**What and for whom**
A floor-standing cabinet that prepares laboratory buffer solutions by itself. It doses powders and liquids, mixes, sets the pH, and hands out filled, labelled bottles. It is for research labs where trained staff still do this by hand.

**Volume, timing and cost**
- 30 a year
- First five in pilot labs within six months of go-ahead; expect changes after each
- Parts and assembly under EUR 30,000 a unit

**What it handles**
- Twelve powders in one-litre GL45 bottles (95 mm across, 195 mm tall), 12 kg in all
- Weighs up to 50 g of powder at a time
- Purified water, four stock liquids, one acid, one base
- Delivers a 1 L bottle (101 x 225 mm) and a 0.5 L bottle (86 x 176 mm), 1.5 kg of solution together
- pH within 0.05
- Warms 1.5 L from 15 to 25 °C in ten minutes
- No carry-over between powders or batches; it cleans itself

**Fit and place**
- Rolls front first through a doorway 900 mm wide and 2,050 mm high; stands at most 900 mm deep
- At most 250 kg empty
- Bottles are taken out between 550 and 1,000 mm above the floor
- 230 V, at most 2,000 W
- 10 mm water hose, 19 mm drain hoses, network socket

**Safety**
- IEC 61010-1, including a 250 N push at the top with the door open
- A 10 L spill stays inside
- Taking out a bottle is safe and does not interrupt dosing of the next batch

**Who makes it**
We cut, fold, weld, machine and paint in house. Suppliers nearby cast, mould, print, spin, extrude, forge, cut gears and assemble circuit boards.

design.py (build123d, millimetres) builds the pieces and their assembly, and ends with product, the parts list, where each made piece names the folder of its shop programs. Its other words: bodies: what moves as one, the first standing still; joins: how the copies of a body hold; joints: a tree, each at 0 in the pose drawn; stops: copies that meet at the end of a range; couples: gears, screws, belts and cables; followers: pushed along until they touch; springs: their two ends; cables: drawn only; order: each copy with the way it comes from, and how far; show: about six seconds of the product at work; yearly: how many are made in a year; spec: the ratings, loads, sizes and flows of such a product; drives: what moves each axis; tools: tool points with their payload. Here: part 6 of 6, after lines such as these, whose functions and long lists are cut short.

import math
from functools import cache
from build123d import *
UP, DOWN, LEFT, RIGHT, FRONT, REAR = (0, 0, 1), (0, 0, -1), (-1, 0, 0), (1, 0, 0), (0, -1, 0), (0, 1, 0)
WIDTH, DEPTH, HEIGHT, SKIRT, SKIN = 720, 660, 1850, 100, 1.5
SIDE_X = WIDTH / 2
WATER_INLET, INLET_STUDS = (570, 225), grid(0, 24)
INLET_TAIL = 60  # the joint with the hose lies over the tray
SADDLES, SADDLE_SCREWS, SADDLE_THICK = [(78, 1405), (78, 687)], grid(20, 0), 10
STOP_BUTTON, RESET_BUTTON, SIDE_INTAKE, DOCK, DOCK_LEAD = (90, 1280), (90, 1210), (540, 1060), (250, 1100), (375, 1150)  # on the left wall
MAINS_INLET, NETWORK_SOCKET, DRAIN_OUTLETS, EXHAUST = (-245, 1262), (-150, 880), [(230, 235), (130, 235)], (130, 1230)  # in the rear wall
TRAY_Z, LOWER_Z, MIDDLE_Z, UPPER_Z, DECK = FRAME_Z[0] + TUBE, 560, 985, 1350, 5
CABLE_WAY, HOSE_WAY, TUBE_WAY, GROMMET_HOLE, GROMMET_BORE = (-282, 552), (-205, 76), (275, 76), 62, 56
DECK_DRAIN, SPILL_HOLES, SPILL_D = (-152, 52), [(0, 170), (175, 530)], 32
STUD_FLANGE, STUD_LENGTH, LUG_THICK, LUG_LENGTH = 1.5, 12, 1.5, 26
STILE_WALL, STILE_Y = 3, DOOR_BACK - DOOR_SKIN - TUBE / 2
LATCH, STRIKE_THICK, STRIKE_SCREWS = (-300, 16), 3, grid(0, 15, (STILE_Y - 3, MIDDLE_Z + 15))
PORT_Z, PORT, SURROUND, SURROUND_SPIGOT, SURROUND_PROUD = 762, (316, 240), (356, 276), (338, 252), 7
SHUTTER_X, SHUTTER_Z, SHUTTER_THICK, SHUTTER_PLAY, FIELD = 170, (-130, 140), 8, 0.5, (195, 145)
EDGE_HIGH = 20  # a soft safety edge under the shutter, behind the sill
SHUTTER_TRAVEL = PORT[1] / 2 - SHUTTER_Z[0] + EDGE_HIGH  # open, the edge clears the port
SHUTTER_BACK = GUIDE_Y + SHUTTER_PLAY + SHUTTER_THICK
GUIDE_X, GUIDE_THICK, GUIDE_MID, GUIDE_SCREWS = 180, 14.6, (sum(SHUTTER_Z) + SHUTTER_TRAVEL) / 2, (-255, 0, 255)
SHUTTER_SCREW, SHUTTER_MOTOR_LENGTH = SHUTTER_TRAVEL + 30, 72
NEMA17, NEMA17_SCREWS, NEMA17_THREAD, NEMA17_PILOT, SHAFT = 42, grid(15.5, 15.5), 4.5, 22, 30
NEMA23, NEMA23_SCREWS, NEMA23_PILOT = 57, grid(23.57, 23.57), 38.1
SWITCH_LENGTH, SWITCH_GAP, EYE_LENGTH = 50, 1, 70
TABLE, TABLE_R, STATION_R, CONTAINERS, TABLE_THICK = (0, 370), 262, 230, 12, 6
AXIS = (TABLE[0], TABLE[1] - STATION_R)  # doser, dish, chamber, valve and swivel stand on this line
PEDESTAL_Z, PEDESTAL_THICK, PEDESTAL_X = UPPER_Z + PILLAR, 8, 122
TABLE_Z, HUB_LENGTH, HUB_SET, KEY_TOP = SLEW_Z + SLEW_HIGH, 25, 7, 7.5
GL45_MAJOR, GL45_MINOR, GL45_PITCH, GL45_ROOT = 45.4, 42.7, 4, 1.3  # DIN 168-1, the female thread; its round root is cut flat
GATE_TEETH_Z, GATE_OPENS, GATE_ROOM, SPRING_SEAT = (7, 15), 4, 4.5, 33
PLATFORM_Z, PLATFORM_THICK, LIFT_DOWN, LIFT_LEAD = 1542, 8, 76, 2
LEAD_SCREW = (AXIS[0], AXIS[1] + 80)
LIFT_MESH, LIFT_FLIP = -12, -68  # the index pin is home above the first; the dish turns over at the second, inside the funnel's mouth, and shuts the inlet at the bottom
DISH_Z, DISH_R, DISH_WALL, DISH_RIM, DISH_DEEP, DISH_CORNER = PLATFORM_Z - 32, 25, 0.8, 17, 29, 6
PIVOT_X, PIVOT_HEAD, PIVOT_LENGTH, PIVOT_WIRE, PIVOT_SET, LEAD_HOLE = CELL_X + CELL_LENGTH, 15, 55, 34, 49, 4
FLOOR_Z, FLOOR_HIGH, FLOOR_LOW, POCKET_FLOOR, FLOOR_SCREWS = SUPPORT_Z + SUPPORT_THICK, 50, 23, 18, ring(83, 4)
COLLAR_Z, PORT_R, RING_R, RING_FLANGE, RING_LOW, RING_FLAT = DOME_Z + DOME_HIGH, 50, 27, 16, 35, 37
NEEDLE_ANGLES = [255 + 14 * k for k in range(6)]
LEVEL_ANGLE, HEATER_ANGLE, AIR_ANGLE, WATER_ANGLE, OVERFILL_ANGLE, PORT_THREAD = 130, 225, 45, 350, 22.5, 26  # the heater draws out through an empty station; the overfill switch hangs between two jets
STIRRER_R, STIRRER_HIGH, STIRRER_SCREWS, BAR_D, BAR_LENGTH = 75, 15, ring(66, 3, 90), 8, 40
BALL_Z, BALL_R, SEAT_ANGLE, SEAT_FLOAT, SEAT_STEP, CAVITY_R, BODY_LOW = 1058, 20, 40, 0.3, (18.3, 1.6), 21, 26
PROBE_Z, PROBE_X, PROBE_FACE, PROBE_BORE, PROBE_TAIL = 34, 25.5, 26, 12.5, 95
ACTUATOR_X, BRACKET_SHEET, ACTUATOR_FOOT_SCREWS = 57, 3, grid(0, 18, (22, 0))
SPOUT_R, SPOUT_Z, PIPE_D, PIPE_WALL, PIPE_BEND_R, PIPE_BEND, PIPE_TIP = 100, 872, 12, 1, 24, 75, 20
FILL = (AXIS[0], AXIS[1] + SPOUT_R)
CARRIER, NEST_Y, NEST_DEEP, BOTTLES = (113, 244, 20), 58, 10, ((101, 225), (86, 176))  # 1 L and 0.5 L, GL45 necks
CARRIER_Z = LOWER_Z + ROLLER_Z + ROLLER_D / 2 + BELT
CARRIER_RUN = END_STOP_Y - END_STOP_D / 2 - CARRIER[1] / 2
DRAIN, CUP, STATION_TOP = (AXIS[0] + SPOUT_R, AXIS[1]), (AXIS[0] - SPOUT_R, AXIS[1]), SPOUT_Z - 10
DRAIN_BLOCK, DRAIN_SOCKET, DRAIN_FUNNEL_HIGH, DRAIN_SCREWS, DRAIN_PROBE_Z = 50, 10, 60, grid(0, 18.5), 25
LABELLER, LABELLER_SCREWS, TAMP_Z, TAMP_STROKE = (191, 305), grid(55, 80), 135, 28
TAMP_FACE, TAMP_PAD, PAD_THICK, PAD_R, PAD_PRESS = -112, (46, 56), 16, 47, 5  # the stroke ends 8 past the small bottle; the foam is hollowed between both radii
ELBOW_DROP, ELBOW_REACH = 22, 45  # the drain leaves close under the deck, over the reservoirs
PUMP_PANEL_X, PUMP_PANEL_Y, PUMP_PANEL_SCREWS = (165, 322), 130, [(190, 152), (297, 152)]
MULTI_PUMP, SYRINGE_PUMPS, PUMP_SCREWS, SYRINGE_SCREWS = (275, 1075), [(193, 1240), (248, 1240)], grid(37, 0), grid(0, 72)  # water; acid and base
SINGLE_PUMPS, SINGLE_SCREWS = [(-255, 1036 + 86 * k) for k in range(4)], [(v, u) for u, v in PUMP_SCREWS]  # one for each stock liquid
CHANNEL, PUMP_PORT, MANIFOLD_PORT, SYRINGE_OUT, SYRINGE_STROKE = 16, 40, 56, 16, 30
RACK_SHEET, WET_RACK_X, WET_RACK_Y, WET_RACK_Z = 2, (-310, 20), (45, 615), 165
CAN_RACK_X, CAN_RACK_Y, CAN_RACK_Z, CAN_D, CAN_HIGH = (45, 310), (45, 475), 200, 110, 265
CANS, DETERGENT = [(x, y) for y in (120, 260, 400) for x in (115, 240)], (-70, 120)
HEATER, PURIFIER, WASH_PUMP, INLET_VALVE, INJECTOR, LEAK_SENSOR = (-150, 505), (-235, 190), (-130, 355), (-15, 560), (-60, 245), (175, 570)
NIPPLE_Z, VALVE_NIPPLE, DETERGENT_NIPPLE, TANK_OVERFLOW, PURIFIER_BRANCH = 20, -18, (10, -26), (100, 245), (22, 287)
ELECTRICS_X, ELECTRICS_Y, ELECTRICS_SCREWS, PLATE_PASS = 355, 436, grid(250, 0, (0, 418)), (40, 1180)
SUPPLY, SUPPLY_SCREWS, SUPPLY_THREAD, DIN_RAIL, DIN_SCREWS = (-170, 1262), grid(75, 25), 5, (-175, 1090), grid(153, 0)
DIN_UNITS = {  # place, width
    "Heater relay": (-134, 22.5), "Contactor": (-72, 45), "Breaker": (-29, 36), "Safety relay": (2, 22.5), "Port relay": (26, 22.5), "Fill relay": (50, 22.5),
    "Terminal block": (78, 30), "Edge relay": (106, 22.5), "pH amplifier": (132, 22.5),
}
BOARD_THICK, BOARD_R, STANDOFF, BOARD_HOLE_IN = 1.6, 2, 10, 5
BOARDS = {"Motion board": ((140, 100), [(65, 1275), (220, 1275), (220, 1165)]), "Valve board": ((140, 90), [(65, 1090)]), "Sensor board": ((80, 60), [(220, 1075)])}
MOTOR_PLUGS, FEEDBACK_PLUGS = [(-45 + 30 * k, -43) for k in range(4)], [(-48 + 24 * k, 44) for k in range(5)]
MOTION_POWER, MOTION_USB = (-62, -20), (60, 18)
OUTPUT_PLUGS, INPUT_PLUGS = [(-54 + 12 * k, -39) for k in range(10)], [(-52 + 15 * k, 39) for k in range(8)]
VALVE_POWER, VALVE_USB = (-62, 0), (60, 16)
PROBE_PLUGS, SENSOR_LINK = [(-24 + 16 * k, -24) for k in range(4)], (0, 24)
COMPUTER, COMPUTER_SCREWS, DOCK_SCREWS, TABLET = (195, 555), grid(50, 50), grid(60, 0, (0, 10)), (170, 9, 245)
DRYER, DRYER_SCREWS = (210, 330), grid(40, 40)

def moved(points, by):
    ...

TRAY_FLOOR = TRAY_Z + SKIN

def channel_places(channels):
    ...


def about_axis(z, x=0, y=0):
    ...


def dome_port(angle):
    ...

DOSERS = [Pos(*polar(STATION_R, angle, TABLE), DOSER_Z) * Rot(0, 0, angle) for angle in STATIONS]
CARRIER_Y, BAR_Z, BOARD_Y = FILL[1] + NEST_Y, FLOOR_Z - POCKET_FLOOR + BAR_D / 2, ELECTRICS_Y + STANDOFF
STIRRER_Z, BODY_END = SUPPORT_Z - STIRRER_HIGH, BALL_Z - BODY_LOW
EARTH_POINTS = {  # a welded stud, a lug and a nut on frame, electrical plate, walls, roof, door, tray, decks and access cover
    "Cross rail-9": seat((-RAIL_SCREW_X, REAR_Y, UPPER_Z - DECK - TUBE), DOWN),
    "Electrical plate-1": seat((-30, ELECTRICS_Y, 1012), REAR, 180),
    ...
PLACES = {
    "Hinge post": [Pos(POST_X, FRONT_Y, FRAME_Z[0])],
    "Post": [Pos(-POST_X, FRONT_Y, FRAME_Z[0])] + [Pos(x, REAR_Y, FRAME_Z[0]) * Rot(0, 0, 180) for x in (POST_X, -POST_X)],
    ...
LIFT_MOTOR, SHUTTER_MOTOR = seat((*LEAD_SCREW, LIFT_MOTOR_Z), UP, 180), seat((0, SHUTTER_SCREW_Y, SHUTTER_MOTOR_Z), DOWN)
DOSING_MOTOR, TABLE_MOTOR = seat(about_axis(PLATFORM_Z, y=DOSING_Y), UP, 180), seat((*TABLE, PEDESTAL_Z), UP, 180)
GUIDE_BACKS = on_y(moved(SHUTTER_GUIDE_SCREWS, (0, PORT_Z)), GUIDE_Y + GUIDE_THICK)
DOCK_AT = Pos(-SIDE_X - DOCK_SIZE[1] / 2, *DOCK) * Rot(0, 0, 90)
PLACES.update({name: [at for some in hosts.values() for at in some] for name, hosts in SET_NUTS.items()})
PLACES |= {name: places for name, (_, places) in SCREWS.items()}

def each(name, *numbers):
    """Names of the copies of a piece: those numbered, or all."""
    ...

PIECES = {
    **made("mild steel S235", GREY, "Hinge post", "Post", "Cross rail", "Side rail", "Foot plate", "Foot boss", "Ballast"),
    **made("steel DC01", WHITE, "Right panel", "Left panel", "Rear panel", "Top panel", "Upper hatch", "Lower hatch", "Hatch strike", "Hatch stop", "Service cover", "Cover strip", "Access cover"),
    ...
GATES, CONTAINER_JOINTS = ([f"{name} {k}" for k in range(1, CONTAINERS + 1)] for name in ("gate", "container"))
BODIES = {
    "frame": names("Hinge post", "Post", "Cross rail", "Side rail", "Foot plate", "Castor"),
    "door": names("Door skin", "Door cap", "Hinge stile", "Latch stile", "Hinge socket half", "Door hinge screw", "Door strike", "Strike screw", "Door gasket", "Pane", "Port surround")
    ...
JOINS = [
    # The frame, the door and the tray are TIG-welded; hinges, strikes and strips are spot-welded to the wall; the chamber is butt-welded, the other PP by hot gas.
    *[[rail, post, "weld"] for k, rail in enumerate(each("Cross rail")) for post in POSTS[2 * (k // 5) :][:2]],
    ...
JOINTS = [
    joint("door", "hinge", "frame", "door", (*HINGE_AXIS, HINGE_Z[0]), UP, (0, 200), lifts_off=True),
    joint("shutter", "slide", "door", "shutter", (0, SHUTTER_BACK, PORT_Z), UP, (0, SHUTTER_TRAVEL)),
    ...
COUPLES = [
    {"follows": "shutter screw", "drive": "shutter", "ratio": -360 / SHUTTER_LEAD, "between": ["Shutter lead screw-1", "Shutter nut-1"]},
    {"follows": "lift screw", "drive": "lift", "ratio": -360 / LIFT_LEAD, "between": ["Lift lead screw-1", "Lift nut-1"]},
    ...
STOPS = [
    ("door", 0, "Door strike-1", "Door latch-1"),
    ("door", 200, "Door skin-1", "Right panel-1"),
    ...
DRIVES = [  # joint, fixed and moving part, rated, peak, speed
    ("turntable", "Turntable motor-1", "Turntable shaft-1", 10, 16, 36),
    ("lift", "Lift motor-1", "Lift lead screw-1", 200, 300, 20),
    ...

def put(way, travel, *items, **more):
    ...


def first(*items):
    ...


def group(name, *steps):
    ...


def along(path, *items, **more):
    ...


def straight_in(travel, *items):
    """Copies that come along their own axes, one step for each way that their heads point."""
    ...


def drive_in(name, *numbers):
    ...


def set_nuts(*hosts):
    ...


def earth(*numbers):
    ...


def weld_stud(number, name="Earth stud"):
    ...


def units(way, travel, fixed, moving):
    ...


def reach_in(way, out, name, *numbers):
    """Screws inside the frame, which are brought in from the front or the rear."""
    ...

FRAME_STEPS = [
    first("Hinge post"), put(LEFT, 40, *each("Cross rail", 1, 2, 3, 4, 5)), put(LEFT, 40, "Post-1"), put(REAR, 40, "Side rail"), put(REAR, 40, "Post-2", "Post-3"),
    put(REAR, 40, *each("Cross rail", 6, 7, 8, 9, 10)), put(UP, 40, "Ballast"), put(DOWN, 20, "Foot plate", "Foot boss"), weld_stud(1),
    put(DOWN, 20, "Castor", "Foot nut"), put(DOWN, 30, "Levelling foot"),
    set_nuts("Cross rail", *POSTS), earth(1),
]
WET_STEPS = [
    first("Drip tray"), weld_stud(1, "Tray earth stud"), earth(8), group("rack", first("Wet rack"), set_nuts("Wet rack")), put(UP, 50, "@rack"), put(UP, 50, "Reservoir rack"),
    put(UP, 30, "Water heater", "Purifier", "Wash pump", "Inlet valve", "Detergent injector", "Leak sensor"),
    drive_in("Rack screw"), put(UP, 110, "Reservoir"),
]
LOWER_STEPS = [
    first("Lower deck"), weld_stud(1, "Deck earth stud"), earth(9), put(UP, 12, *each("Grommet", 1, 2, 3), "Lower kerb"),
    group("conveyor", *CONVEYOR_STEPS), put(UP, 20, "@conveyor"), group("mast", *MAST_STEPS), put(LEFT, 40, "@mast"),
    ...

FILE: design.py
MIDDLE_STEPS = [
    first("Middle deck"), weld_stud(2, "Deck earth stud"), earth(10), put(UP, 12, *each("Grommet", 4, 5, 6), "Middle kerb"), put(DOWN, 10, "Deck drain"),
    put(UP, 10, "Swivel plate"), drive_in("Swivel plate screw"), put(UP, 12, "Swivel bush"),
    put(DOWN, 35, "Stepper-2", "Stepper rotor-2"), drive_in("Swivel motor screw"), put(DOWN, 20, "Proximity switch-1"), put(DOWN, 42, "Switch nut-1"), put(UP, 25, "Small pinion-2"), drive_in("Pinion set screw", 2),
    put(UP, 45, "Swivel gear"), put(DOWN, 25, "Pivot pipe"), drive_in("Pipe set screw"), put(UP, 10, "Chamber leg", "Computer", "Door latch"), drive_in("Leg foot screw"),
    drive_in("Middle deck screw", *range(9, 15)),
]
CHAMBER_STEPS = [
    first("Chamber floor"), put(DOWN, 10, "Valve body"), put(UP, 10, "Chamber shell"), put(UP, 220, "Stir bar"), put(UP, 10, "Chamber dome"), put(UP, 40, "Spray ring"), put(UP, 55, "Inlet funnel"),
    put(DOWN, 110, "Support plate"), drive_in("Chamber screw"), put(DOWN, 100, "Stirrer coils"), drive_in("Stirrer screw"),
    put(DOWN, 50, "Seat seal-1"), put(DOWN, 50, "Valve seat-1"), put(DOWN, 50, "Valve ball"), put(DOWN, 20, "Valve seat-2"), put(DOWN, 10, "Seat seal-2"),
    group("outlet", first("Valve outlet"), put(UP, 6, "Outlet seal"), put(DOWN, 10, "Swivel seal")), put(DOWN, 10, "@outlet"), drive_in("Outlet screw"),
    group("stem", first("Valve stem"), put(LEFT, 12, "Stem seal")), put(RIGHT, 20, "@stem"), put(RIGHT, 30, "pH probe"), put(LEFT, 25, "Temperature probe"),
    put(UP, 45, "Inlet needle", "Water needle", "Level sensor", "Hose fitting-1"), put(LEFT, 16, "Hose fitting-2"), put(UP, 90, "Overfill switch"), put(UP, 220, "Immersion heater"),
]
PUMP_STEPS = [
    first("Pump panel"), set_nuts("Pump panel"), units(FRONT, 85, "Four-channel pump", "Four-channel rotor"), units(FRONT, 105, "Syringe pump", "Syringe plunger"), drive_in("Pump screw", *range(1, 7)),
]
STOCK_STEPS = [first("Stock panel"), set_nuts("Stock panel"), units(FRONT, 70, "Single pump", "Single pump rotor"), drive_in("Pump screw", *range(7, 15))]
ELECTRICS_STEPS = [
    first("Electrical plate"), set_nuts("Electrical plate"), weld_stud(2), earth(2), put(REAR, 12, "Grommet-10"),
    put(FRONT, 15, "Standoff"), put(REAR, 10, "Power supply", "DIN rail"), drive_in("Supply screw"), drive_in("DIN rail screw"), put(REAR, 10, *DIN_UNITS),
    put(REAR, 10, *BOARDS), drive_in("Board screw"),
]
PLATFORM_STEPS = [
    first("Platform"), put(UP, 12, "Lifter ring", "Index pin"), put(DOWN, 45, "Dosing motor", "Dosing shaft"), drive_in("Dosing motor screw"), put(UP, 20, "Dosing pinion"), drive_in("Pinion set screw", 5),
    group(
        "scale", first("Pivot block"), put(LEFT, 15, "Pivot bush", "Dish stop"), put(LEFT, 45, "Hollow pivot"), put(DOWN, 5, "Lead grommet"), put(LEFT, 12, "Load cell"), drive_in("Cell set screw"), put(LEFT, 50, "Bellows"),
        put(LEFT, 65, "Cell guard"), drive_in("Guard screw"), group("dish", first("Weighing dish"), put(RIGHT, 5, "Dish stem")), put(LEFT, 12, "@dish"), drive_in("Pivot set screw", 1),
    ),
    put(DOWN, 10, "@scale"), drive_in("Platform screw", 3, 4),
    group("flip drive", first("Flip plate"), put(RIGHT, 35, "Stepper-3", "Stepper rotor-3"), drive_in("Flip motor screw")), put(RIGHT, 40, "@flip drive"), drive_in("Platform screw", 5, 6),
    drive_in("Pivot set screw", 2),
]
LIFT_STEPS = [
    first("Lift column"), put(FRONT, 10, "Lift rail", "Lift carriage"), drive_in("Rail screw", 1, 2), put(FRONT, 20, "Rail screw-3", aside={"Lift carriage-1": (0, 0, -40)}),
    put(FRONT, 10, "Lift bracket"), drive_in("Carriage screw"), along([(0, 0, -14), (0, -50, 0)], "Lift nut"),
    drive_in("Lift nut screw"), group("platform", *PLATFORM_STEPS), put(UP, 10, "@platform"), drive_in("Platform screw", 1, 2),
    group("lift drive", first("Motor shelf"), put(DOWN, 145, "Lift motor", "Lift lead screw"), drive_in("Lift motor screw")), put(DOWN, 200, "@lift drive"), drive_in("Shelf screw"),
    put(REAR, 30, "Proximity switch-3", "Proximity switch-4"), put(REAR, 30, "Switch nut-3", "Switch nut-4"),
]
CAROUSEL_STEPS = [
    first("Turntable plate"), put(UP, 35, "Doser housing"), put(UP, 50, "Thumb screw"),
    *[group(f"auger {k}", first(screw), put(UP, 12, wire)) + put(UP, 85, f"@auger {k}") for k, (screw, wire) in enumerate(zip(each("Dosing screw"), each("Agitator")), 1)],
    put(DOWN, 35, "Gate spring"), put(DOWN, 30, "Gate gear"), straight_in(35, *each("Gate pin")),
    *[along([(0, 0, 20), (0, 0, 45)], container, lead=GL45_PITCH, at=tuple(at.position)) for container, at in zip(each("Powder container"), DOSERS)],
]
UPPER_STEPS = [
    first("Upper deck"), weld_stud(3, "Deck earth stud"), earth(11), put(UP, 12, *each("Grommet", 7, 8, 9)), put(UP, 10, *each("Pillar", 2, 3, 4, 5), "Drying fan"), drive_in("Pillar foot screw", 2, 3, 4, 5), drive_in("Dryer screw"),
    group(
        "pedestal", first("Pedestal plate"), put(DOWN, 45, "Turntable motor", "Turntable shaft"), drive_in("Gearbox screw"), put(UP, 25, "Turntable hub"), drive_in("Hub set screw"),
        put(UP, 45, "Slewing outer ring", "Slewing inner ring"), drive_in("Slewing ring screw"), put(DOWN, 45, "Proximity switch-2"), put(DOWN, 12, "Switch nut-2"),
    ),
    put(UP, 170, "@pedestal"), drive_in("Pillar head screw"), group("lift", *LIFT_STEPS), put(FRONT, 50, "@lift"), drive_in("Column screw"), put(UP, 30, "Lift stop"), drive_in("Stop screw"),
    along([(0, 0, 5), (0, -280, 0)], "Upper kerb"),
    group("carousel", *CAROUSEL_STEPS), put(UP, 60, "@carousel"), drive_in("Turntable screw"),
]
RIGHT_WALL_STEPS = [
    first("Right panel"), put(LEFT, 10, "Hatch strike", "Hatch stop", "Cover strip"), put(LEFT, 10, "Hatch hinge-1", "Hatch leaf-1"), put(LEFT, 10, "Hatch hinge-2", "Hatch leaf-2"), weld_stud(4),
    put(RIGHT, 10, "Upper hatch", "Lower hatch"), earth(4), put(UP, 55, "Hatch catch"), drive_in("Catch screw"), put(RIGHT, 20, "Pull"), put(LEFT, 10, "Pull nut"),
    put(UP, 55, *each("Switch nut", 5, 6)), put(LEFT, 20, "Hatch switch"), put(LEFT, 40, *each("Switch nut", 7, 8)),
    group("cover", first("Service cover"), put(RIGHT, 12, "Cover stud")), put(RIGHT, 12, "@cover"), put(LEFT, 10, "Cover nut"), put(RIGHT, INLET_TAIL + 5, "Water inlet"), put(LEFT, 10, "Inlet nut"),
    put(LEFT, 35, "Cable saddle"), drive_in("Saddle screw"),
]
LEFT_WALL_STEPS = [
    first("Left panel"), weld_stud(3), earth(3), put(LEFT, 50, "Emergency stop button", "Reset button", "Wall grommet", "Tablet dock"), put(RIGHT, 50, "Button nut"), drive_in("Dock screw"),
]
REAR_WALL_STEPS = [
    first("Rear panel"), weld_stud(5), set_nuts("Rear panel"), earth(5), put(REAR, 60, "Mains inlet", "Network socket", "Drain outlet"), drive_in("Socket screw"), put(FRONT, 10, "Exhaust fan"), drive_in("Fan screw"),
]
DOOR_STEPS = [
    first("Door skin"), group("hinge side", first("Hinge stile"), set_nuts("Hinge stile"), weld_stud(1, "Door earth stud")), put(UP, 1740, "@hinge side"),
    group("latch side", first("Latch stile"), set_nuts("Latch stile")), put(UP, 1740, "@latch side"), put(UP, 10, "Door cap-1"), put(DOWN, 10, "Door cap-2"),
    put(REAR, 90, "Pane tape"), put(REAR, 90, "Pane"), put(REAR, 90, "Pane block"), drive_in("Pane block screw"), earth(7), put(LEFT, 10, "Door grip"), straight_in(48, *each("Grip screw")),
    # The surround goes in first; its screws, loosely started, place the plate before the liner is pulled off the tape.
    put(FRONT, 10, "Port packing"), put(FRONT, 10, "Port surround"), put(REAR, 90, "Port tape"), put(REAR, 90, "Port plate"), drive_in("Surround screw"),
    put(REAR, 80, "Shutter"), put(REAR, 80, "Safety edge"), put(REAR, 80, "Shutter guide"), drive_in("Guide screw"),
    put(REAR, 70, "Shutter switch"), drive_in("Shutter switch screw"), put(REAR, 70, "Shutter nut"), drive_in("Shutter nut screw"),
    group("shutter drive", first("Shutter bracket"), put(UP, SHUTTER_SCREW + 5, "Shutter motor", "Shutter lead screw"), drive_in("Shutter motor screw")), along([(0, 0, 25), (0, 90, 0)], "@shutter drive"),
    drive_in("Shutter bracket screw"), put(RIGHT, 15, "Door strike"), along([(65, 0, 0), (0, 200, 0)], "Strike screw"), put(REAR, 10, "Hinge socket half"), drive_in("Door hinge screw"), put(REAR, 10, "Door gasket"),
]
ORDER = [
    *FRAME_STEPS,
    group("wet", *WET_STEPS), put(FRONT, 700, "@wet"), reach_in(UP, FRONT, "Tray washer", 1, 3), reach_in(UP, REAR, "Tray washer", 2, 4),
    reach_in(UP, FRONT, "Tray screw", 1, 3), reach_in(UP, REAR, "Tray screw", 2, 4),
    group("lower", *LOWER_STEPS), along([(0, 0, 35), (0, -700, 0)], "@lower"), drive_in("Deck screw", 1, 2, 3, 4),
    group("middle", *MIDDLE_STEPS), along([(0, 0, 115), (0, -700, 0)], "@middle"), reach_in(UP, FRONT, "Deck screw", 5, 7), reach_in(UP, REAR, "Deck screw", 6, 8),
    group("chamber", *CHAMBER_STEPS), put(UP, 860, "@chamber"), drive_in("Leg head screw"),
    group("actuator", first("Actuator bracket"), set_nuts("Actuator bracket"), put(RIGHT, 10, "Valve actuator", "Actuator output"), drive_in("Actuator screw")), put(RIGHT, 350, "@actuator"), reach_in(DOWN, FRONT, "Middle deck screw", 1, 2),
    group("pumps", *PUMP_STEPS), put(UP, 880, "@pumps"), reach_in(DOWN, FRONT, "Middle deck screw", 3, 4),
    group("stocks", *STOCK_STEPS), put(UP, 880, "@stocks"), reach_in(DOWN, FRONT, "Middle deck screw", 5, 6),
    group("electrics", *ELECTRICS_STEPS), put(RIGHT, 720, "@electrics"), reach_in(DOWN, REAR, "Middle deck screw", 7, 8),
    group("upper", *UPPER_STEPS), along([(0, 0, 4.5), (0, 700, 0)], "@upper"), drive_in("Deck screw", 9, 10, 11, 12), reach_in(UP, FRONT, "Bay screw", 1, 2, 3, 4), reach_in(UP, REAR, "Bay screw", 5, 6),
    group("right wall", *RIGHT_WALL_STEPS), put(RIGHT, 70, "@right wall"),
    group("left wall", *LEFT_WALL_STEPS), put(LEFT, 50, "@left wall"), drive_in("Front screw"), put(UP, 25, "Tablet"),
    put(LEFT, 32, *each("Wall shim", 1, 2, 3, 4, 5)), put(RIGHT, 32, *each("Wall shim", 6, 7, 8, 9, 10)),
    group("rear wall", *REAR_WALL_STEPS), put(REAR, 60, "@rear wall"), drive_in("Rear screw"),
    group("access cover", first("Access cover"), weld_stud(7), earth(12)), put(REAR, 20, "@access cover"), drive_in("Access screw"),
    group("roof", first("Top panel"), weld_stud(6), earth(6)), put(UP, 20, "@roof"), drive_in("Roof screw"),
    put(FRONT, 10, "Head gasket", "Hinge pin half"), drive_in("Post hinge screw"), group("door", *DOOR_STEPS), along([(0, 0, 33), (0, -200, 0)], "@door"),
]


# ---------------------------------------------------------------- cables and hoses
def to(x=None, y=None, z=None):
    return (x, y, z)


def run(d, body, *moves):
    """Points and directions along straight moves with round corners; a value left out of a move stays as it was."""
    points = [Vector(moves[0])]
    for move in moves[1:]:
        points.append(Vector([old if new is None else new for old, new in zip(points[-1], move)]))
    ways = [(b - a).normalized() for a, b in zip(points, points[1:])]
    marks = [(points[0], ways[0])]
    for corner, before, after in zip(points[1:], ways, ways[1:]):
        back = BEND * d * math.tan(math.radians(before.get_angle(after)) / 2)
        marks += [(corner - before * back, before), (corner + after * back, after)]
    return [[body, tuple(at), tuple(way)] for at, way in marks + [(points[-1], ways[-1])]]


def cable(kind, *moves, **moving):
    """A run on the frame, and from there a free loop to each run on a moving body."""
    d, finish = kind
    return {"d": d, "finish": finish, "through": [mark for body, some in ({"frame": moves} | moving).items() if some for mark in run(d, body, *some)]}


def plugs(board, points, k=0):
    return [tuple((PLACES[board][k] * Pos(u, v, BOARD_THICK + 7)).position) for u, v in points]


def din(name, x, hand, out=30):
    """A terminal on the top (1) or the bottom (-1) of a unit on the rail."""
    return (DIN_RAIL[0] + DIN_UNITS[name][0] + x, ELECTRICS_Y + out, DIN_RAIL[1] + 42.5 * hand)


def on_rail(start):
    return start[0] < DIN_RAIL[0] + DIN_SCREWS[1][0]


def leave(start):
    """The first move: up or down from a terminal on the rail, or from a board's plug to the room behind the electrics."""
    return start, to(z=start[2] + math.copysign(32, start[2] - DIN_RAIL[1])) if on_rail(start) else to(y=BAY_Y)


def jumper(kind, start, end, out):
    return cable(kind, start, to(z=start[2] + out), to(*end[:2]), end)


def lane(z):
    """Moves to the next free lane of the cable way, and up or down it."""
    return to(*moved([next(LANES[z > MIDDLE_Z])], CABLE_WAY)[0]), to(z=z)


def riser(start, z):
    return *leave(start), *lane(z)


def through_plate(*start):
    """Moves to the next free lane of the grommet in the electrical plate, and forward through it."""
    x, z = moved([next(PLATE_LANES)], PLATE_PASS)[0]
    return *start, to(x=x, z=z), to(y=ELECTRICS_Y - 56)


def forward(start):
    return through_plate(*leave(start), *[to(y=BAY_Y)] * on_rail(start))


def to_rail(kind, plug, end, out):
    """From a board's plug to a terminal on the rail, so far over or under it."""
    return cable(kind, *leave(plug), to(x=end[0], z=end[2] + out), to(y=end[1]), end)


def lug(host):
    """Down to the sheet beyond a lug, and into its barrel."""
    return [tuple((EARTH_POINTS[host] * Pos(0, LUG_LENGTH + beyond, STUD_FLANGE + 2.5 + above)).position) for beyond, above in ((16, 30), (16, 0), (0, 0))]


def hose_riser(way, x, y, z):
    return to(way[0] + x, way[1] + y), to(z=z)


def socket(motor, length, side=0):
    return tuple((motor * Pos(NEMA17 / 2 + 6, side, 6 - length)).position)


def shifted(point, x=0, y=0, z=0):
    return (point[0] + x, point[1] + y, point[2] + z)


BEND, BAY_Y = 3.5, ELECTRICS_Y + 85  # radius, in diameters; the room behind the electrics
WAY_LANES = [(7 * u, 7 * v) for u in range(-3, 4) for v in range(-3, 4) if u * u + v * v <= 10]
LANES, PLATE_LANES = (iter(WAY_LANES), iter(WAY_LANES)), iter(sorted(WAY_LANES, key=lambda place: abs(place[1])))
MAINS, WIRE, MULTICORE, SIGNAL, PROBE = (6.5, "black rubber"), (3.5, "#b02820 rubber"), (4.5, "#55585a rubber"), (3.5, "#8a8d92 rubber"), (2, "#3a6ab0 rubber")
SUPPLY_LEAD = (7, "#55585a rubber")  # 2 x 1.5 mm2 for the whole 24 V rail
CELL_LEAD, WATER_TUBE = (1.2, "#3a6ab0 rubber"), (6, "#f4f4f0 plastic")
EARTH, HOSE, TUBING, DRAIN_HOSE = (3.5, "#9ab020 rubber"), (8, "#3a6ab0 plastic"), (3.2, "#f4f4f0 plastic"), (22, "#8a8d92 plastic")
UPPER_MOTORS, LOWER_MOTORS, STOCK_MOTORS = (plugs("Motion board", MOTOR_PLUGS, k) for k in range(3))
UPPER_FEEDBACK, LOWER_FEEDBACK, SYRINGE_LINKS = (plugs("Motion board", FEEDBACK_PLUGS, k) for k in range(3))
OUTPUTS, INPUTS, PROBES = plugs("Valve board", OUTPUT_PLUGS), plugs("Valve board", INPUT_PLUGS), plugs("Sensor board", PROBE_PLUGS)
BOARD_FEEDS = [plugs("Motion board", [MOTION_POWER], k)[0] for k in range(3)] + plugs("Valve board", [VALVE_POWER])
BOARD_LINKS = [plugs("Motion board", [MOTION_USB], k)[0] for k in range(3)] + plugs("Valve board", [VALVE_USB])
FEED_TERMINALS = [din("Fill relay", -5, 1, 22), din("Port relay", -5, 1, 22), din("Fill relay", 5, 1, 22), din("Contactor", 15, 1, 42)]
PROBE_LINK = plugs("Sensor board", [SENSOR_LINK])[0]
CONVEYOR_MOTOR, SWIVEL_STEPPER, FLIP_MOTOR = PLACES["Stepper"]
COMPUTER_SIDE, COMPUTER_TOP, SUPPLY_BOTTOM, WET_TOP, CAN_TOP = COMPUTER[0] - 65, MIDDLE_Z + 52, SUPPLY[1] - 57.5, WET_RACK_Z + 294, TRAY_FLOOR + CAN_HIGH
SWITCH_TAILS, HATCH_TAILS = ([tuple((at * Pos(0, 0, -SWITCH_LENGTH)).position) for at in PLACES[name]] for name in ("Proximity switch", "Hatch switch"))
EYE_TAILS = [tuple((at * Pos(0, 0, -EYE_LENGTH)).position) for at in PLACES["Bottle sensor"]]
NEEDLES, HEATER_HEAD = [shifted(dome_port(angle), z=12) for angle in NEEDLE_ANGLES], dome_port(HEATER_ANGLE)
SINGLE_Y, SYRINGE_VALVES = PUMP_PANEL_Y - channel_places(1)[0], [(x, PUMP_PANEL_Y - SYRINGE_OUT, z + 50) for x, z in SYRINGE_PUMPS]
LOOM = iter(range(-5, 6, 2))  # six cables lie side by side under the upper saddle


def earth_lead(host, z, *moves):
    return cable(EARTH, *riser(din("Terminal block", -12, 1 if z > MIDDLE_Z else -1, 42), z), *moves, *lug(host))


def to_flip_motor(kind, plug, side):
    end = socket(FLIP_MOTOR, 52, side)
    return cable(kind, *riser(plug, 1460 + side), to(y=318), to(x=135), to(y=270), platform=(shifted(end, y=12), end))


def to_door(kind, start, y, *moves, **more):
    """Over the upper deck, down through the saddle on the right wall, and in a hanging loop past the hinges."""
    side = 2.2 * next(LOOM)
    x, wall = 300 + side, SIDE_X - SKIN - 3.5
    way = (to(x=310 + side), to(y=230), to(y=150, z=SADDLES[0][1] + 45), to(wall, SADDLES[0][0] + side), to(z=1280), (x, 25, 1240), to(z=1080))
    return cable(kind, *riser(start, UPPER_Z + 26), *way, door=((x, y, 1080), *moves), **more)


def to_shutter_motor(kind, plug, side):
    end = socket(SHUTTER_MOTOR, SHUTTER_MOTOR_LENGTH, side)
    return to_door(kind, plug, end[1], to(z=end[2]), end)


def to_needle(k, *moves):
    return cable(TUBING, *moves, to(z=1398 + k), to(*NEEDLES[k][:2]), NEEDLES[k])


# Rails: 230 V 10 A from the inlet through the breaker to the supply, and through the contactor to two solid-state relays (1500 W tank, 150 W chamber heater; never both at once).
#   24 V 13.4 A from the supply to the fused terminal block: PC, safety relay, pH amplifier and exhaust fan stay on; the drives, pumps, valves and door lock lie behind the contactor.
#   The stop button, the switch of the door lock and the two hatch switches open the safety relay, which drops the contactor; the reset button lets it in again.
#   Unless the shutter switch sees the port shut, the port relay opens the plus leads of all that moves or pours behind the port: motion board 2, outlet valve, wash pump and labeller.
#   The overfill switch or the leak sensor opens the fill relay, and so the plus leads of all that fills: motion boards 1 and 3, wash pump and inlet valve. Outlet valve and pipe stay live, and drain the chamber.
#   The shutter's own driver is fed from the contactor. The safety edge opens the edge relay, whose contact bars closing at that driver; opening stays free, and the controller opens at once.
#   The labeller's 0 V stays on the terminal block, so that its USB lead carries no supply current.
#   The PC keeps the boards' logic alive by USB, and has USB to labeller and tablet. Frame, walls, roof, door, tray, decks, plate, access cover and both heaters have earth leads;
#   the hatches are earthed through their welded hinges, the service cover through its masked studs; port and shutter carry 24 V only.
# Motion board 1, four drivers of 1.5 A: lift, dosing, dish flip, water pump; its inputs: two lift limits, flip encoder, turntable home, link to the turntable's own driver.
# Motion board 2: pivot pipe, conveyor; its inputs: pipe home, two encoders, the signal contacts of port relay and edge relay, link to the shutter's driver.
# Motion board 3: four stock pumps; links to the two syringes' own drivers.
# Valve board, ten outputs of 2.5 A: wash pump, inlet valve, injector, drying fan, a spare, two heater relays, door lock, stirrer, outlet valve;
#   its inputs: three bottle sensors, fill relay, level, valve end switches, safety relay, link to the sensor board (load cell, conductivity, temperature, pH amplifier).
CABLES = [
    cable(MAINS, *leave(din("Breaker", -8, -1)), to(MAINS_INLET[0], 550), to(z=MAINS_INLET[1]), to(y=DEPTH - 55)),
    cable(MAINS, din("Breaker", 0, 1, 18), to(z=SUPPLY_BOTTOM)),
    jumper(WIRE, din("Breaker", 8, 1), din("Contactor", -15, 1), 24),
    jumper(WIRE, din("Contactor", -15, -1), din("Heater relay", -4, -1), -20),
    jumper(WIRE, din("Contactor", -5, -1, 20), din("Heater relay", 21, -1, 20), -20),
    cable(MAINS, *riser(din("Heater relay", 4, -1, 42), 510), to(HEATER[0], HEATER[1] - 40), to(z=WET_TOP)),
    cable(MULTICORE, *riser(din("Heater relay", 25, 1), 1412), to(y=HEATER_HEAD[1]), to(x=HEATER_HEAD[0]), to(z=COLLAR_Z + 26)),
    # earth leads
    cable(EARTH, (MAINS_INLET[0], DEPTH - 55, MAINS_INLET[1] + 20), to(y=575), *lug("Cross rail-9")),
    earth_lead("Cross rail-9", 1255),
    cable(EARTH, din("Terminal block", 10, -1, 20), to(z=1012), to(y=ELECTRICS_Y + STUD_FLANGE + 2.5, x=-70), lug("Electrical plate-1")[-1]),
    earth_lead("Left panel-1", 900),
    earth_lead("Right panel-1", 900),
    earth_lead("Rear panel-1", 832),

    earth_lead("Top panel-1", 1740),
    earth_lead("Drip tray-1", 210),
    earth_lead("Lower deck-1", LOWER_Z + 34),
    cable(EARTH, din("Terminal block", -4, -1, 42), to(z=MIDDLE_Z + 34), *lug("Middle deck-1")),
    earth_lead("Upper deck-1", UPPER_Z + 34),
    cable(EARTH, *leave(din("Terminal block", 12, 1, 42)), to(y=600), *lug("Access cover-1")),
    cable(EARTH, *riser(din("Terminal block", 4, -1, 42), 495), to(HEATER[0], HEATER[1] + 40), to(z=WET_TOP)),
    cable(EARTH, *riser(din("Terminal block", -4, 1, 42), COLLAR_Z + 20), to(y=HEATER_HEAD[1]), to(x=HEATER_HEAD[0] - 10.5)),
    to_door(EARTH, din("Terminal block", 4, 1, 42), STILE_Y, to(z=1090), *lug("Hinge stile-1")[1:]),
    # 24 V, the safety circuit and the computer's links
    cable(SUPPLY_LEAD, din("Terminal block", -8, 1, 18), to(z=SUPPLY_BOTTOM)),
    cable(MULTICORE, *leave(din("Terminal block", 12, 1, 42)), to(y=585), to(x=EXHAUST[0] - 58, z=EXHAUST[1]), to(y=DEPTH - SKIN - 25)),
    jumper(WIRE, din("Terminal block", 0, 1), din("Contactor", 5, 1), 24),
    jumper(WIRE, din("Terminal block", -8, -1, 12), din("Safety relay", 5, -1, 12), -32),
    jumper(WIRE, din("Terminal block", 8, 1, 12), din("pH amplifier", -4, 1, 12), 20),
    *[jumper(WIRE, din("Terminal block", x, -1, 12), din(name, 5, -1, 12), -20) for name, x in (("Port relay", -8), ("Fill relay", 8), ("Edge relay", -8))],
    *[jumper(WIRE, din("Contactor", 15, -1), din(name, -5, -1, 22), -28) for name in ("Port relay", "Fill relay")],
    to_rail(SIGNAL, LOWER_FEEDBACK[3], din("Port relay", 5, 1, 12), 50),
    jumper(SIGNAL, din("Port relay", 5, 1, 12), din("Edge relay", 4, 1, 12), 20),
    to_rail(SIGNAL, INPUTS[3], din("Fill relay", 5, 1, 12), 44),
    jumper(SIGNAL, din("Safety relay", 5, 1, 12), din("Contactor", -5, 1, 12), 20),
    *[cable(MULTICORE, *leave(terminal), to(y=BAY_Y + 6 * k), to(x=feed[0], z=feed[2]), feed) for k, (terminal, feed) in enumerate(zip(FEED_TERMINALS, BOARD_FEEDS))],
    cable(MULTICORE, *leave(din("Terminal block", 12, -1, 42)), to(y=COMPUTER[1] - 35), to(x=COMPUTER_SIDE)),
    *[cable(MULTICORE, *forward(din("Safety relay", -5, 1, 22 + 10 * k)), to(x=25 - SIDE_X, z=z), to(y=y + 11)) for k, (y, z) in enumerate((STOP_BUTTON, RESET_BUTTON))],
    *[cable(SIGNAL, *forward(start), to(x=25 - SIDE_X, z=z), to(y=LATCH[1] + 40), to(x=LATCH[0] - 12)) for start, z in ((din("Safety relay", -5, 1, 42), 1005), (OUTPUTS[7], 997))],
    cable(SIGNAL, *riser(din("Safety relay", 5, 1, 42), HATCH_TAILS[0][2] - 150), to(x=290), to(y=HATCH_TAILS[0][1]), to(z=HATCH_TAILS[0][2]), HATCH_TAILS[0]),
    cable(SIGNAL, *riser(din("Safety relay", -5, -1), 536), to(x=294), to(y=HATCH_TAILS[1][1]), to(z=HATCH_TAILS[1][2]), HATCH_TAILS[1]),
    cable(SIGNAL, *riser(din("Fill relay", 5, 1, 42), COLLAR_Z + 34), to(x=130), to(y=dome_port(OVERFILL_ANGLE)[1]), to(x=dome_port(OVERFILL_ANGLE)[0]), to(z=COLLAR_Z + 18)),
    to_door(SIGNAL, din("Edge relay", -4, 1, 42), -36, to(z=1120), to(x=240), to(z=1030), to(x=210), shutter=((110, -50, 895), to(x=80), to(z=PORT_Z + SHUTTER_Z[0] - EDGE_HIGH / 2), to(y=SHUTTER_BACK))),
    *[cable(SIGNAL, link, to(y=BAY_Y + 30 + 6 * k), to(x=COMPUTER[0] + 45 - 20 * k, z=COMPUTER_TOP + 30), to(z=COMPUTER_TOP)) for k, link in enumerate(BOARD_LINKS)],
    cable(MULTICORE, (COMPUTER_SIDE, COMPUTER[1] + 15, 1015), *lane(NETWORK_SOCKET[1]), to(NETWORK_SOCKET[0], 560), to(y=DEPTH - 30)),
    cable(SIGNAL, (COMPUTER_SIDE, COMPUTER[1] - 10, 1015), *lane(860), to(x=LABELLER[0] - 30), to(z=LOWER_Z + 60), to(y=LABELLER[1] + 95)),
    cable(SIGNAL, *through_plate((COMPUTER[0] - 45, BAY_Y, COMPUTER_TOP), to(z=COMPUTER_TOP + 40)), (-300, *DOCK_LEAD), to(x=DOCK_AT.position.X), to(y=DOCK[0] + TABLET[0] / 2)),
    # motors, encoders and switches
    cable(MULTICORE, *riser(UPPER_MOTORS[0], socket(LIFT_MOTOR, 40)[2]), to(y=LEAD_SCREW[1]), socket(LIFT_MOTOR, 40)),
    cable(MULTICORE, *riser(UPPER_MOTORS[1], 1457), to(y=220), to(-190, 140), platform=(shifted(socket(DOSING_MOTOR, 53), x=-12), socket(DOSING_MOTOR, 53))),
    to_flip_motor(MULTICORE, UPPER_MOTORS[2], -3),
    cable(MULTICORE, *forward(UPPER_MOTORS[3]), to(x=MULTI_PUMP[0], z=MULTI_PUMP[1]), to(y=PUMP_PANEL_Y + NEMA23 + 16)),
    *[cable(SIGNAL, *riser(plug, tail[2]), to(y=325), to(x=tail[0]), tail) for plug, tail in zip(UPPER_FEEDBACK, SWITCH_TAILS[2:])],
    to_flip_motor(SIGNAL, UPPER_FEEDBACK[2], 3),
    cable(SIGNAL, *riser(UPPER_FEEDBACK[3], 1500), to(*SWITCH_TAILS[1][:2]), SWITCH_TAILS[1]),
    *[cable(kind, *riser(start, PEDESTAL_Z - 154), to(y=TABLE[1] + side), to(x=-NEMA23 / 2 - 6)) for kind, start, side in ((SIGNAL, UPPER_FEEDBACK[4], 3), (MULTICORE, din("Contactor", 5, 1, 42), -3))],
    *[cable(kind, *riser(plug, end[2]), to(y=220), to(-140, end[1]), end) for kind, plug, end in ((MULTICORE, LOWER_MOTORS[0], socket(SWIVEL_STEPPER, 52, -3)), (SIGNAL, LOWER_FEEDBACK[1], socket(SWIVEL_STEPPER, 52, 3)))],
    *[cable(kind, *riser(plug, end[2]), to(x=end[0]), end) for kind, plug, end in ((MULTICORE, LOWER_MOTORS[1], socket(CONVEYOR_MOTOR, 52, -3)), (SIGNAL, LOWER_FEEDBACK[2], socket(CONVEYOR_MOTOR, 52, 3)))],
    cable(SIGNAL, *riser(LOWER_FEEDBACK[0], 925), to(y=SWITCH_TAILS[0][1]), to(x=SWITCH_TAILS[0][0]), SWITCH_TAILS[0]),
    to_shutter_motor(MULTICORE, din("Contactor", 15, 1, 32), -4.5),
    to_shutter_motor(SIGNAL, din("Edge relay", 4, 1, 32), 0),
    to_shutter_motor(SIGNAL, LOWER_FEEDBACK[4], 4.5),
    to_door(SIGNAL, din("Port relay", 5, 1, 42), GUIDE_BACKS[3][1] + 5, to(z=1120), to(x=220), to(z=GUIDE_BACKS[3][2]), to(x=GUIDE_X + 10)),
    *[cable(MULTICORE, *forward(plug), to(x=x, z=z), to(y=PUMP_PANEL_Y + NEMA17 + 16)) for plug, (x, z) in zip(STOCK_MOTORS, SINGLE_PUMPS)],
    *[cable(MULTICORE, *forward(plug), to(x=x, z=z), to(y=PUMP_PANEL_Y + 100)) for plug, (x, z) in zip(SYRINGE_LINKS[1:], SYRINGE_PUMPS)],  # the first plug has only one line that can send
    # valves, fans and sensors
    to_rail(MULTICORE, OUTPUTS[0], din("Port relay", 5, -1, 32), -20),
    jumper(WIRE, din("Port relay", -7, 1, 32), din("Fill relay", -5, 1, 32), 20),
    cable(MULTICORE, *riser(din("Fill relay", -5, -1, 32), WET_RACK_Z + 46), to(y=WASH_PUMP[1]), to(x=WASH_PUMP[0] - 75)),
    to_rail(SIGNAL, OUTPUTS[1], din("Fill relay", -5, 1, 42), 26),
    *[cable(SIGNAL, *riser(plug, z), to(x, y), to(z=WET_RACK_Z + 74)) for plug, (x, y), z in zip((din("Fill relay", -5, -1, 42), OUTPUTS[2]), (INLET_VALVE, INJECTOR), (530, 488))],
    cable(SIGNAL, *riser(OUTPUTS[3], UPPER_Z + 20), to(x=DRYER[0]), to(y=DRYER[1] + 50)),
    cable(MULTICORE, *riser(din("Port relay", -5, -1, 42), 870), to(x=LABELLER[0]), to(z=LOWER_Z + 60), to(y=LABELLER[1] + 95)),
    *[to_rail(SIGNAL, plug, end, -28 - 6 * k) for k, (plug, end) in enumerate(zip(OUTPUTS[5:7], (din("Heater relay", -4, -1, 42), din("Heater relay", 25, -1, 42))))],
    to_rail(SIGNAL, OUTPUTS[9], din("Port relay", 5, -1, 42), -24),
    cable(MULTICORE, *forward(OUTPUTS[8]), to(x=AXIS[0], z=STIRRER_Z + 8), to(y=AXIS[1] + STIRRER_R)),
    *[cable(SIGNAL, *forward(plug), to(x=ACTUATOR_X + x, z=BALL_Z), to(y=AXIS[1] + 31)) for plug, x in ((din("Port relay", -5, 1, 42), 54), (INPUTS[5], 48))],
    cable(SIGNAL, *riser(INPUTS[0], 520), to(y=FILL[1]), to(x=FILL[0]), EYE_TAILS[0]),
    *[cable(SIGNAL, *riser(plug, tail[2]), to(y=tail[1]), tail) for plug, tail in zip(INPUTS[1:3], EYE_TAILS[1:])],
    cable(SIGNAL, *riser(din("Fill relay", 5, -1, 42), 542), to(*LEAK_SENSOR), to(z=TRAY_FLOOR + 14)),
    cable(SIGNAL, *riser(INPUTS[4], 1414), to(y=dome_port(LEVEL_ANGLE)[1]), to(x=dome_port(LEVEL_ANGLE)[0]), to(z=COLLAR_Z + 30)),
    cable(SIGNAL, *leave(INPUTS[6]), to(x=din("Safety relay", 0, 1)[0], z=1172), to(y=din("Safety relay", 0, 1)[1]), din("Safety relay", 0, 1)),
    cable(MULTICORE, INPUTS[7], to(y=485), shifted(PROBE_LINK, y=485 - PROBE_LINK[1]), PROBE_LINK),
    cable(
        CELL_LEAD, *riser(PROBES[0], 1440), to(y=312), to(x=125), to(y=260),
        platform=((PIVOT_X + PIVOT_WIRE, 185, PLATFORM_Z - 4), to(y=162), to(z=DISH_Z - 8)), dish=(about_axis(DISH_Z - 12, PIVOT_X + PIVOT_WIRE), to(z=DISH_Z), to(x=PIVOT_X + 10)),
    ),
    cable(PROBE, *riser(PROBES[1], 912), to(x=300), to(y=130), (SIDE_X - SKIN - 3.5, SADDLES[1][0], 820), to(z=640), (DRAIN[0] + 100, DRAIN[1], LOWER_Z + DRAIN_PROBE_Z), to(x=DRAIN[0] + 60)),
    cable(PROBE, *forward(PROBES[2]), to(x=-115, z=BALL_Z + PROBE_Z), to(y=AXIS[1]), to(x=-PROBE_X - 24)),
    cable(PROBE, *forward(din("pH amplifier", 4, 1)), to(x=145, z=BALL_Z + PROBE_Z), to(y=AXIS[1]), to(x=PROBE_X + PROBE_TAIL)),
    cable(PROBE, *leave(PROBES[3]), to(x=20), to(x=din("pH amplifier", 0, -1)[0], z=1030), to(y=din("pH amplifier", 0, -1)[1]), din("pH amplifier", 0, -1)),
    # mains water: inlet, valve, purifier; purified wash water: vented tank, pump, detergent, spray ring; then drying air, the drain, the overflow of the tank, and spills from the middle deck
    cable(HOSE, (SIDE_X - INLET_TAIL, *WATER_INLET), to(x=260), (120, INLET_VALVE[1], WET_RACK_Z + NIPPLE_Z), to(x=INLET_VALVE[0] + 42)),
    cable(HOSE, (INLET_VALVE[0] + VALVE_NIPPLE, INLET_VALVE[1] - 30, WET_RACK_Z + NIPPLE_Z), to(y=440), to(z=505), to(PURIFIER[0], PURIFIER[1] + 52), to(z=WET_TOP)),
    cable(HOSE, (PURIFIER[0] + PURIFIER_BRANCH[0], PURIFIER[1] - 52, WET_RACK_Z + PURIFIER_BRANCH[1]), to(x=-160), to(z=516), to(HEATER[0] + 40, HEATER[1]), to(z=WET_TOP)),
    cable(HOSE, (HEATER[0] - 40, HEATER[1], WET_TOP), to(z=525), to(WASH_PUMP[0] + 52, WASH_PUMP[1] + 16), to(z=WET_RACK_Z + 95)),
    cable(HOSE, (WASH_PUMP[0] + 52, WASH_PUMP[1] - 16, WET_RACK_Z + 95), to(z=300), to(-125, INJECTOR[1]), to(z=WET_RACK_Z + NIPPLE_Z), to(x=INJECTOR[0] - 27)),
    cable(TUBING, (*DETERGENT, CAN_TOP), to(z=430), to(INJECTOR[0] + DETERGENT_NIPPLE[0], 200), to(z=WET_RACK_Z + NIPPLE_Z), to(y=INJECTOR[1] + DETERGENT_NIPPLE[1])),
    cable(HOSE, (INJECTOR[0] + 27, INJECTOR[1], WET_RACK_Z + NIPPLE_Z), to(x=30), to(z=470), *hose_riser(HOSE_WAY, 0, -14, 1385), (-120, AXIS[1], COLLAR_Z + RING_FLANGE / 2), to(x=-RING_FLAT - 16)),
    cable(HOSE, (DRYER[0] - 66, DRYER[1], UPPER_Z + 30), to(x=112), to(y=225, z=1414), to(*dome_port(AIR_ANGLE)[:2]), to(z=COLLAR_Z + 16)),
    cable(DRAIN_HOSE, (DRAIN[0], DRAIN[1] + ELBOW_REACH, LOWER_Z - ELBOW_DROP), to(y=230), (DRAIN_OUTLETS[0][0], 520, LOWER_Z - 40), to(z=DRAIN_OUTLETS[0][1]), to(y=DEPTH - 30)),
    cable(DRAIN_HOSE, (HEATER[0] + TANK_OVERFLOW[0], HEATER[1], WET_RACK_Z + TANK_OVERFLOW[1]), to(x=DRAIN_OUTLETS[1][0]), to(z=DRAIN_OUTLETS[1][1]), to(y=DEPTH - 30)),
    cable(DRAIN_HOSE, (*DECK_DRAIN, MIDDLE_Z - DECK - 30), to(z=WET_RACK_Z + 25)),
    # dosing tubes: pure water to the four-channel pump, each stock liquid to a pump of its own, acid and base to a syringe each; each has its own needle
    cable(WATER_TUBE, (PURIFIER[0], PURIFIER[1] - 52, WET_TOP), to(z=515), *hose_riser(TUBE_WAY, 0, 0, MULTI_PUMP[1] - MANIFOLD_PORT)),
    cable(WATER_TUBE, (*TUBE_WAY, MULTI_PUMP[1] + MANIFOLD_PORT), to(z=1407), to(*dome_port(WATER_ANGLE)[:2]), to(z=COLLAR_Z + 16)),
    *[cable(TUBING, (*can, CAN_TOP), to(z=480 + 6 * k), *hose_riser(HOSE_WAY, 5 + 5 * k, 0, z), to(y=SINGLE_Y), to(x=x + PUMP_PORT)) for k, (can, (x, z)) in enumerate(zip(CANS[2:], SINGLE_PUMPS))],
    *[to_needle(k, (x - PUMP_PORT, SINGLE_Y, z), to(x=x - PUMP_PORT - 13), to(y=HOSE_WAY[1] + 10), to(x=HOSE_WAY[0] - 2 - 5 * k)) for k, (x, z) in enumerate(SINGLE_PUMPS)],
    *[cable(TUBING, (*can, CAN_TOP), to(z=440), *hose_riser(TUBE_WAY, 16 * k - 8, -20, valve[2]), to(x=valve[0]), to(y=valve[1] - 14)) for k, (can, valve) in enumerate(zip(CANS, SYRINGE_VALVES))],
    *[to_needle(4 + k, shifted(valve, z=12), to(z=1318 + 6 * k), to(TUBE_WAY[0] - 18 + 4 * k, TUBE_WAY[1] + 6 + 8 * k)) for k, valve in enumerate(SYRINGE_VALVES)],
]

product = {
    "name": "Revo automated buffer preparation robot cabinet",
    "yearly": 30,
    "pieces": PIECES,
    "bodies": BODIES,
    "joins": JOINS,
    "joints": JOINTS,
    "stops": [{"joint": name, "at": at, "between": pair} for name, at, *pair in STOPS],
    "couples": COUPLES,
    "followers": [{"joint": "gate 1.slide", "between": ["Gate gear-1", "Lifter ring-1"], "toward": -1}],
    "springs": [
        {"copy": spring, "from": ["turntable", tuple((at * Pos(0, 0, SPRING_SEAT)).position)], "to": [gate, tuple((at * Pos(0, 0, GATE_TEETH_Z[1])).position)]}
        for spring, gate, at in zip(each("Gate spring"), GATES, DOSERS)
    ],
    "drives": [{"joint": name, "by": [fixed, moving], "rated": rated, "peak": peak, "speed": speed} for name, fixed, moving, rated, peak, speed in DRIVES],
    "tools": [
        {"on": "Turntable plate-1", "at": (*TABLE, TABLE_Z + TABLE_THICK), "payload_kg": 12},
        {"on": "Weighing dish-1", "at": about_axis(DISH_Z + DISH_RIM - DISH_DEEP), "payload_kg": 0.05},
        {"on": "Bottle carrier-1", "at": (FILL[0], CARRIER_Y, CARRIER_Z + CARRIER[2]), "payload_kg": 1.5},
    ],
    "cables": CABLES,
    "order": [step for steps in ORDER for step in steps],
    "show": [
        {"move": {"door": 140, "lift": -LIFT_DOWN}, "seconds": 0.9},
        {"move": {"turntable": 360}, "seconds": 1.1},
        {"move": {"lift": LIFT_MESH}, "seconds": 0.3},
        {"move": {"lift": GATE_OPENS}, "seconds": 0.5},
        {"move": {"gate 1.turn": 720}, "seconds": 0.6, "steady": True},
        {"move": {"lift": LIFT_FLIP}, "seconds": 0.3},
        {"move": {"dish flip": 180, "four-channel pump": 720, "stock pump 1": 720, "stock pump 3": 360, "stirrer": 720}, "seconds": 0.6},
        {"move": {"lift": -LIFT_DOWN, "stock pump 2": 540, "stock pump 4": 270, "acid syringe": SYRINGE_STROKE, "stirrer": 1440}, "seconds": 0.4},
        {"move": {"acid syringe": 0, "base syringe": SYRINGE_STROKE, "stirrer": 2160}, "seconds": 0.3},
        {"move": {"base syringe": 0, "valve": 90, "label tamp": LABELLER[0] + TAMP_FACE - PAD_THICK - BOTTLES[0][0] / 2 + PAD_PRESS}, "seconds": 0.5},
        {"move": {"valve": 0, "label tamp": 0}, "seconds": 0.3},
        {"move": {"pivot pipe": -90, "bottle": -CARRIER_RUN - NEST_Y}, "seconds": 0.7},
        {"move": {"door": 0}, "seconds": 0.6},
        {"move": {"shutter": SHUTTER_TRAVEL}, "seconds": 0.6},
    ],
    "spec": {
        "size": (779, 786, 1853),  # over tablet dock, water inlet, drain outlets and screw heads
        "grams": 220000,
        "volts": 230,
        "watts": 2000,
        "hot": {"Water heater-1": 70, "Immersion heater-1": 80},
        "flows": [{"of": "water", "bar": 0.03, "in": about_axis(FLOOR_Z - FLOOR_LOW), "out": (*FILL, SPOUT_Z + 3), "open": {"valve": 90}, "shut": {"valve": 0}, "bore": 8}],
    },
}
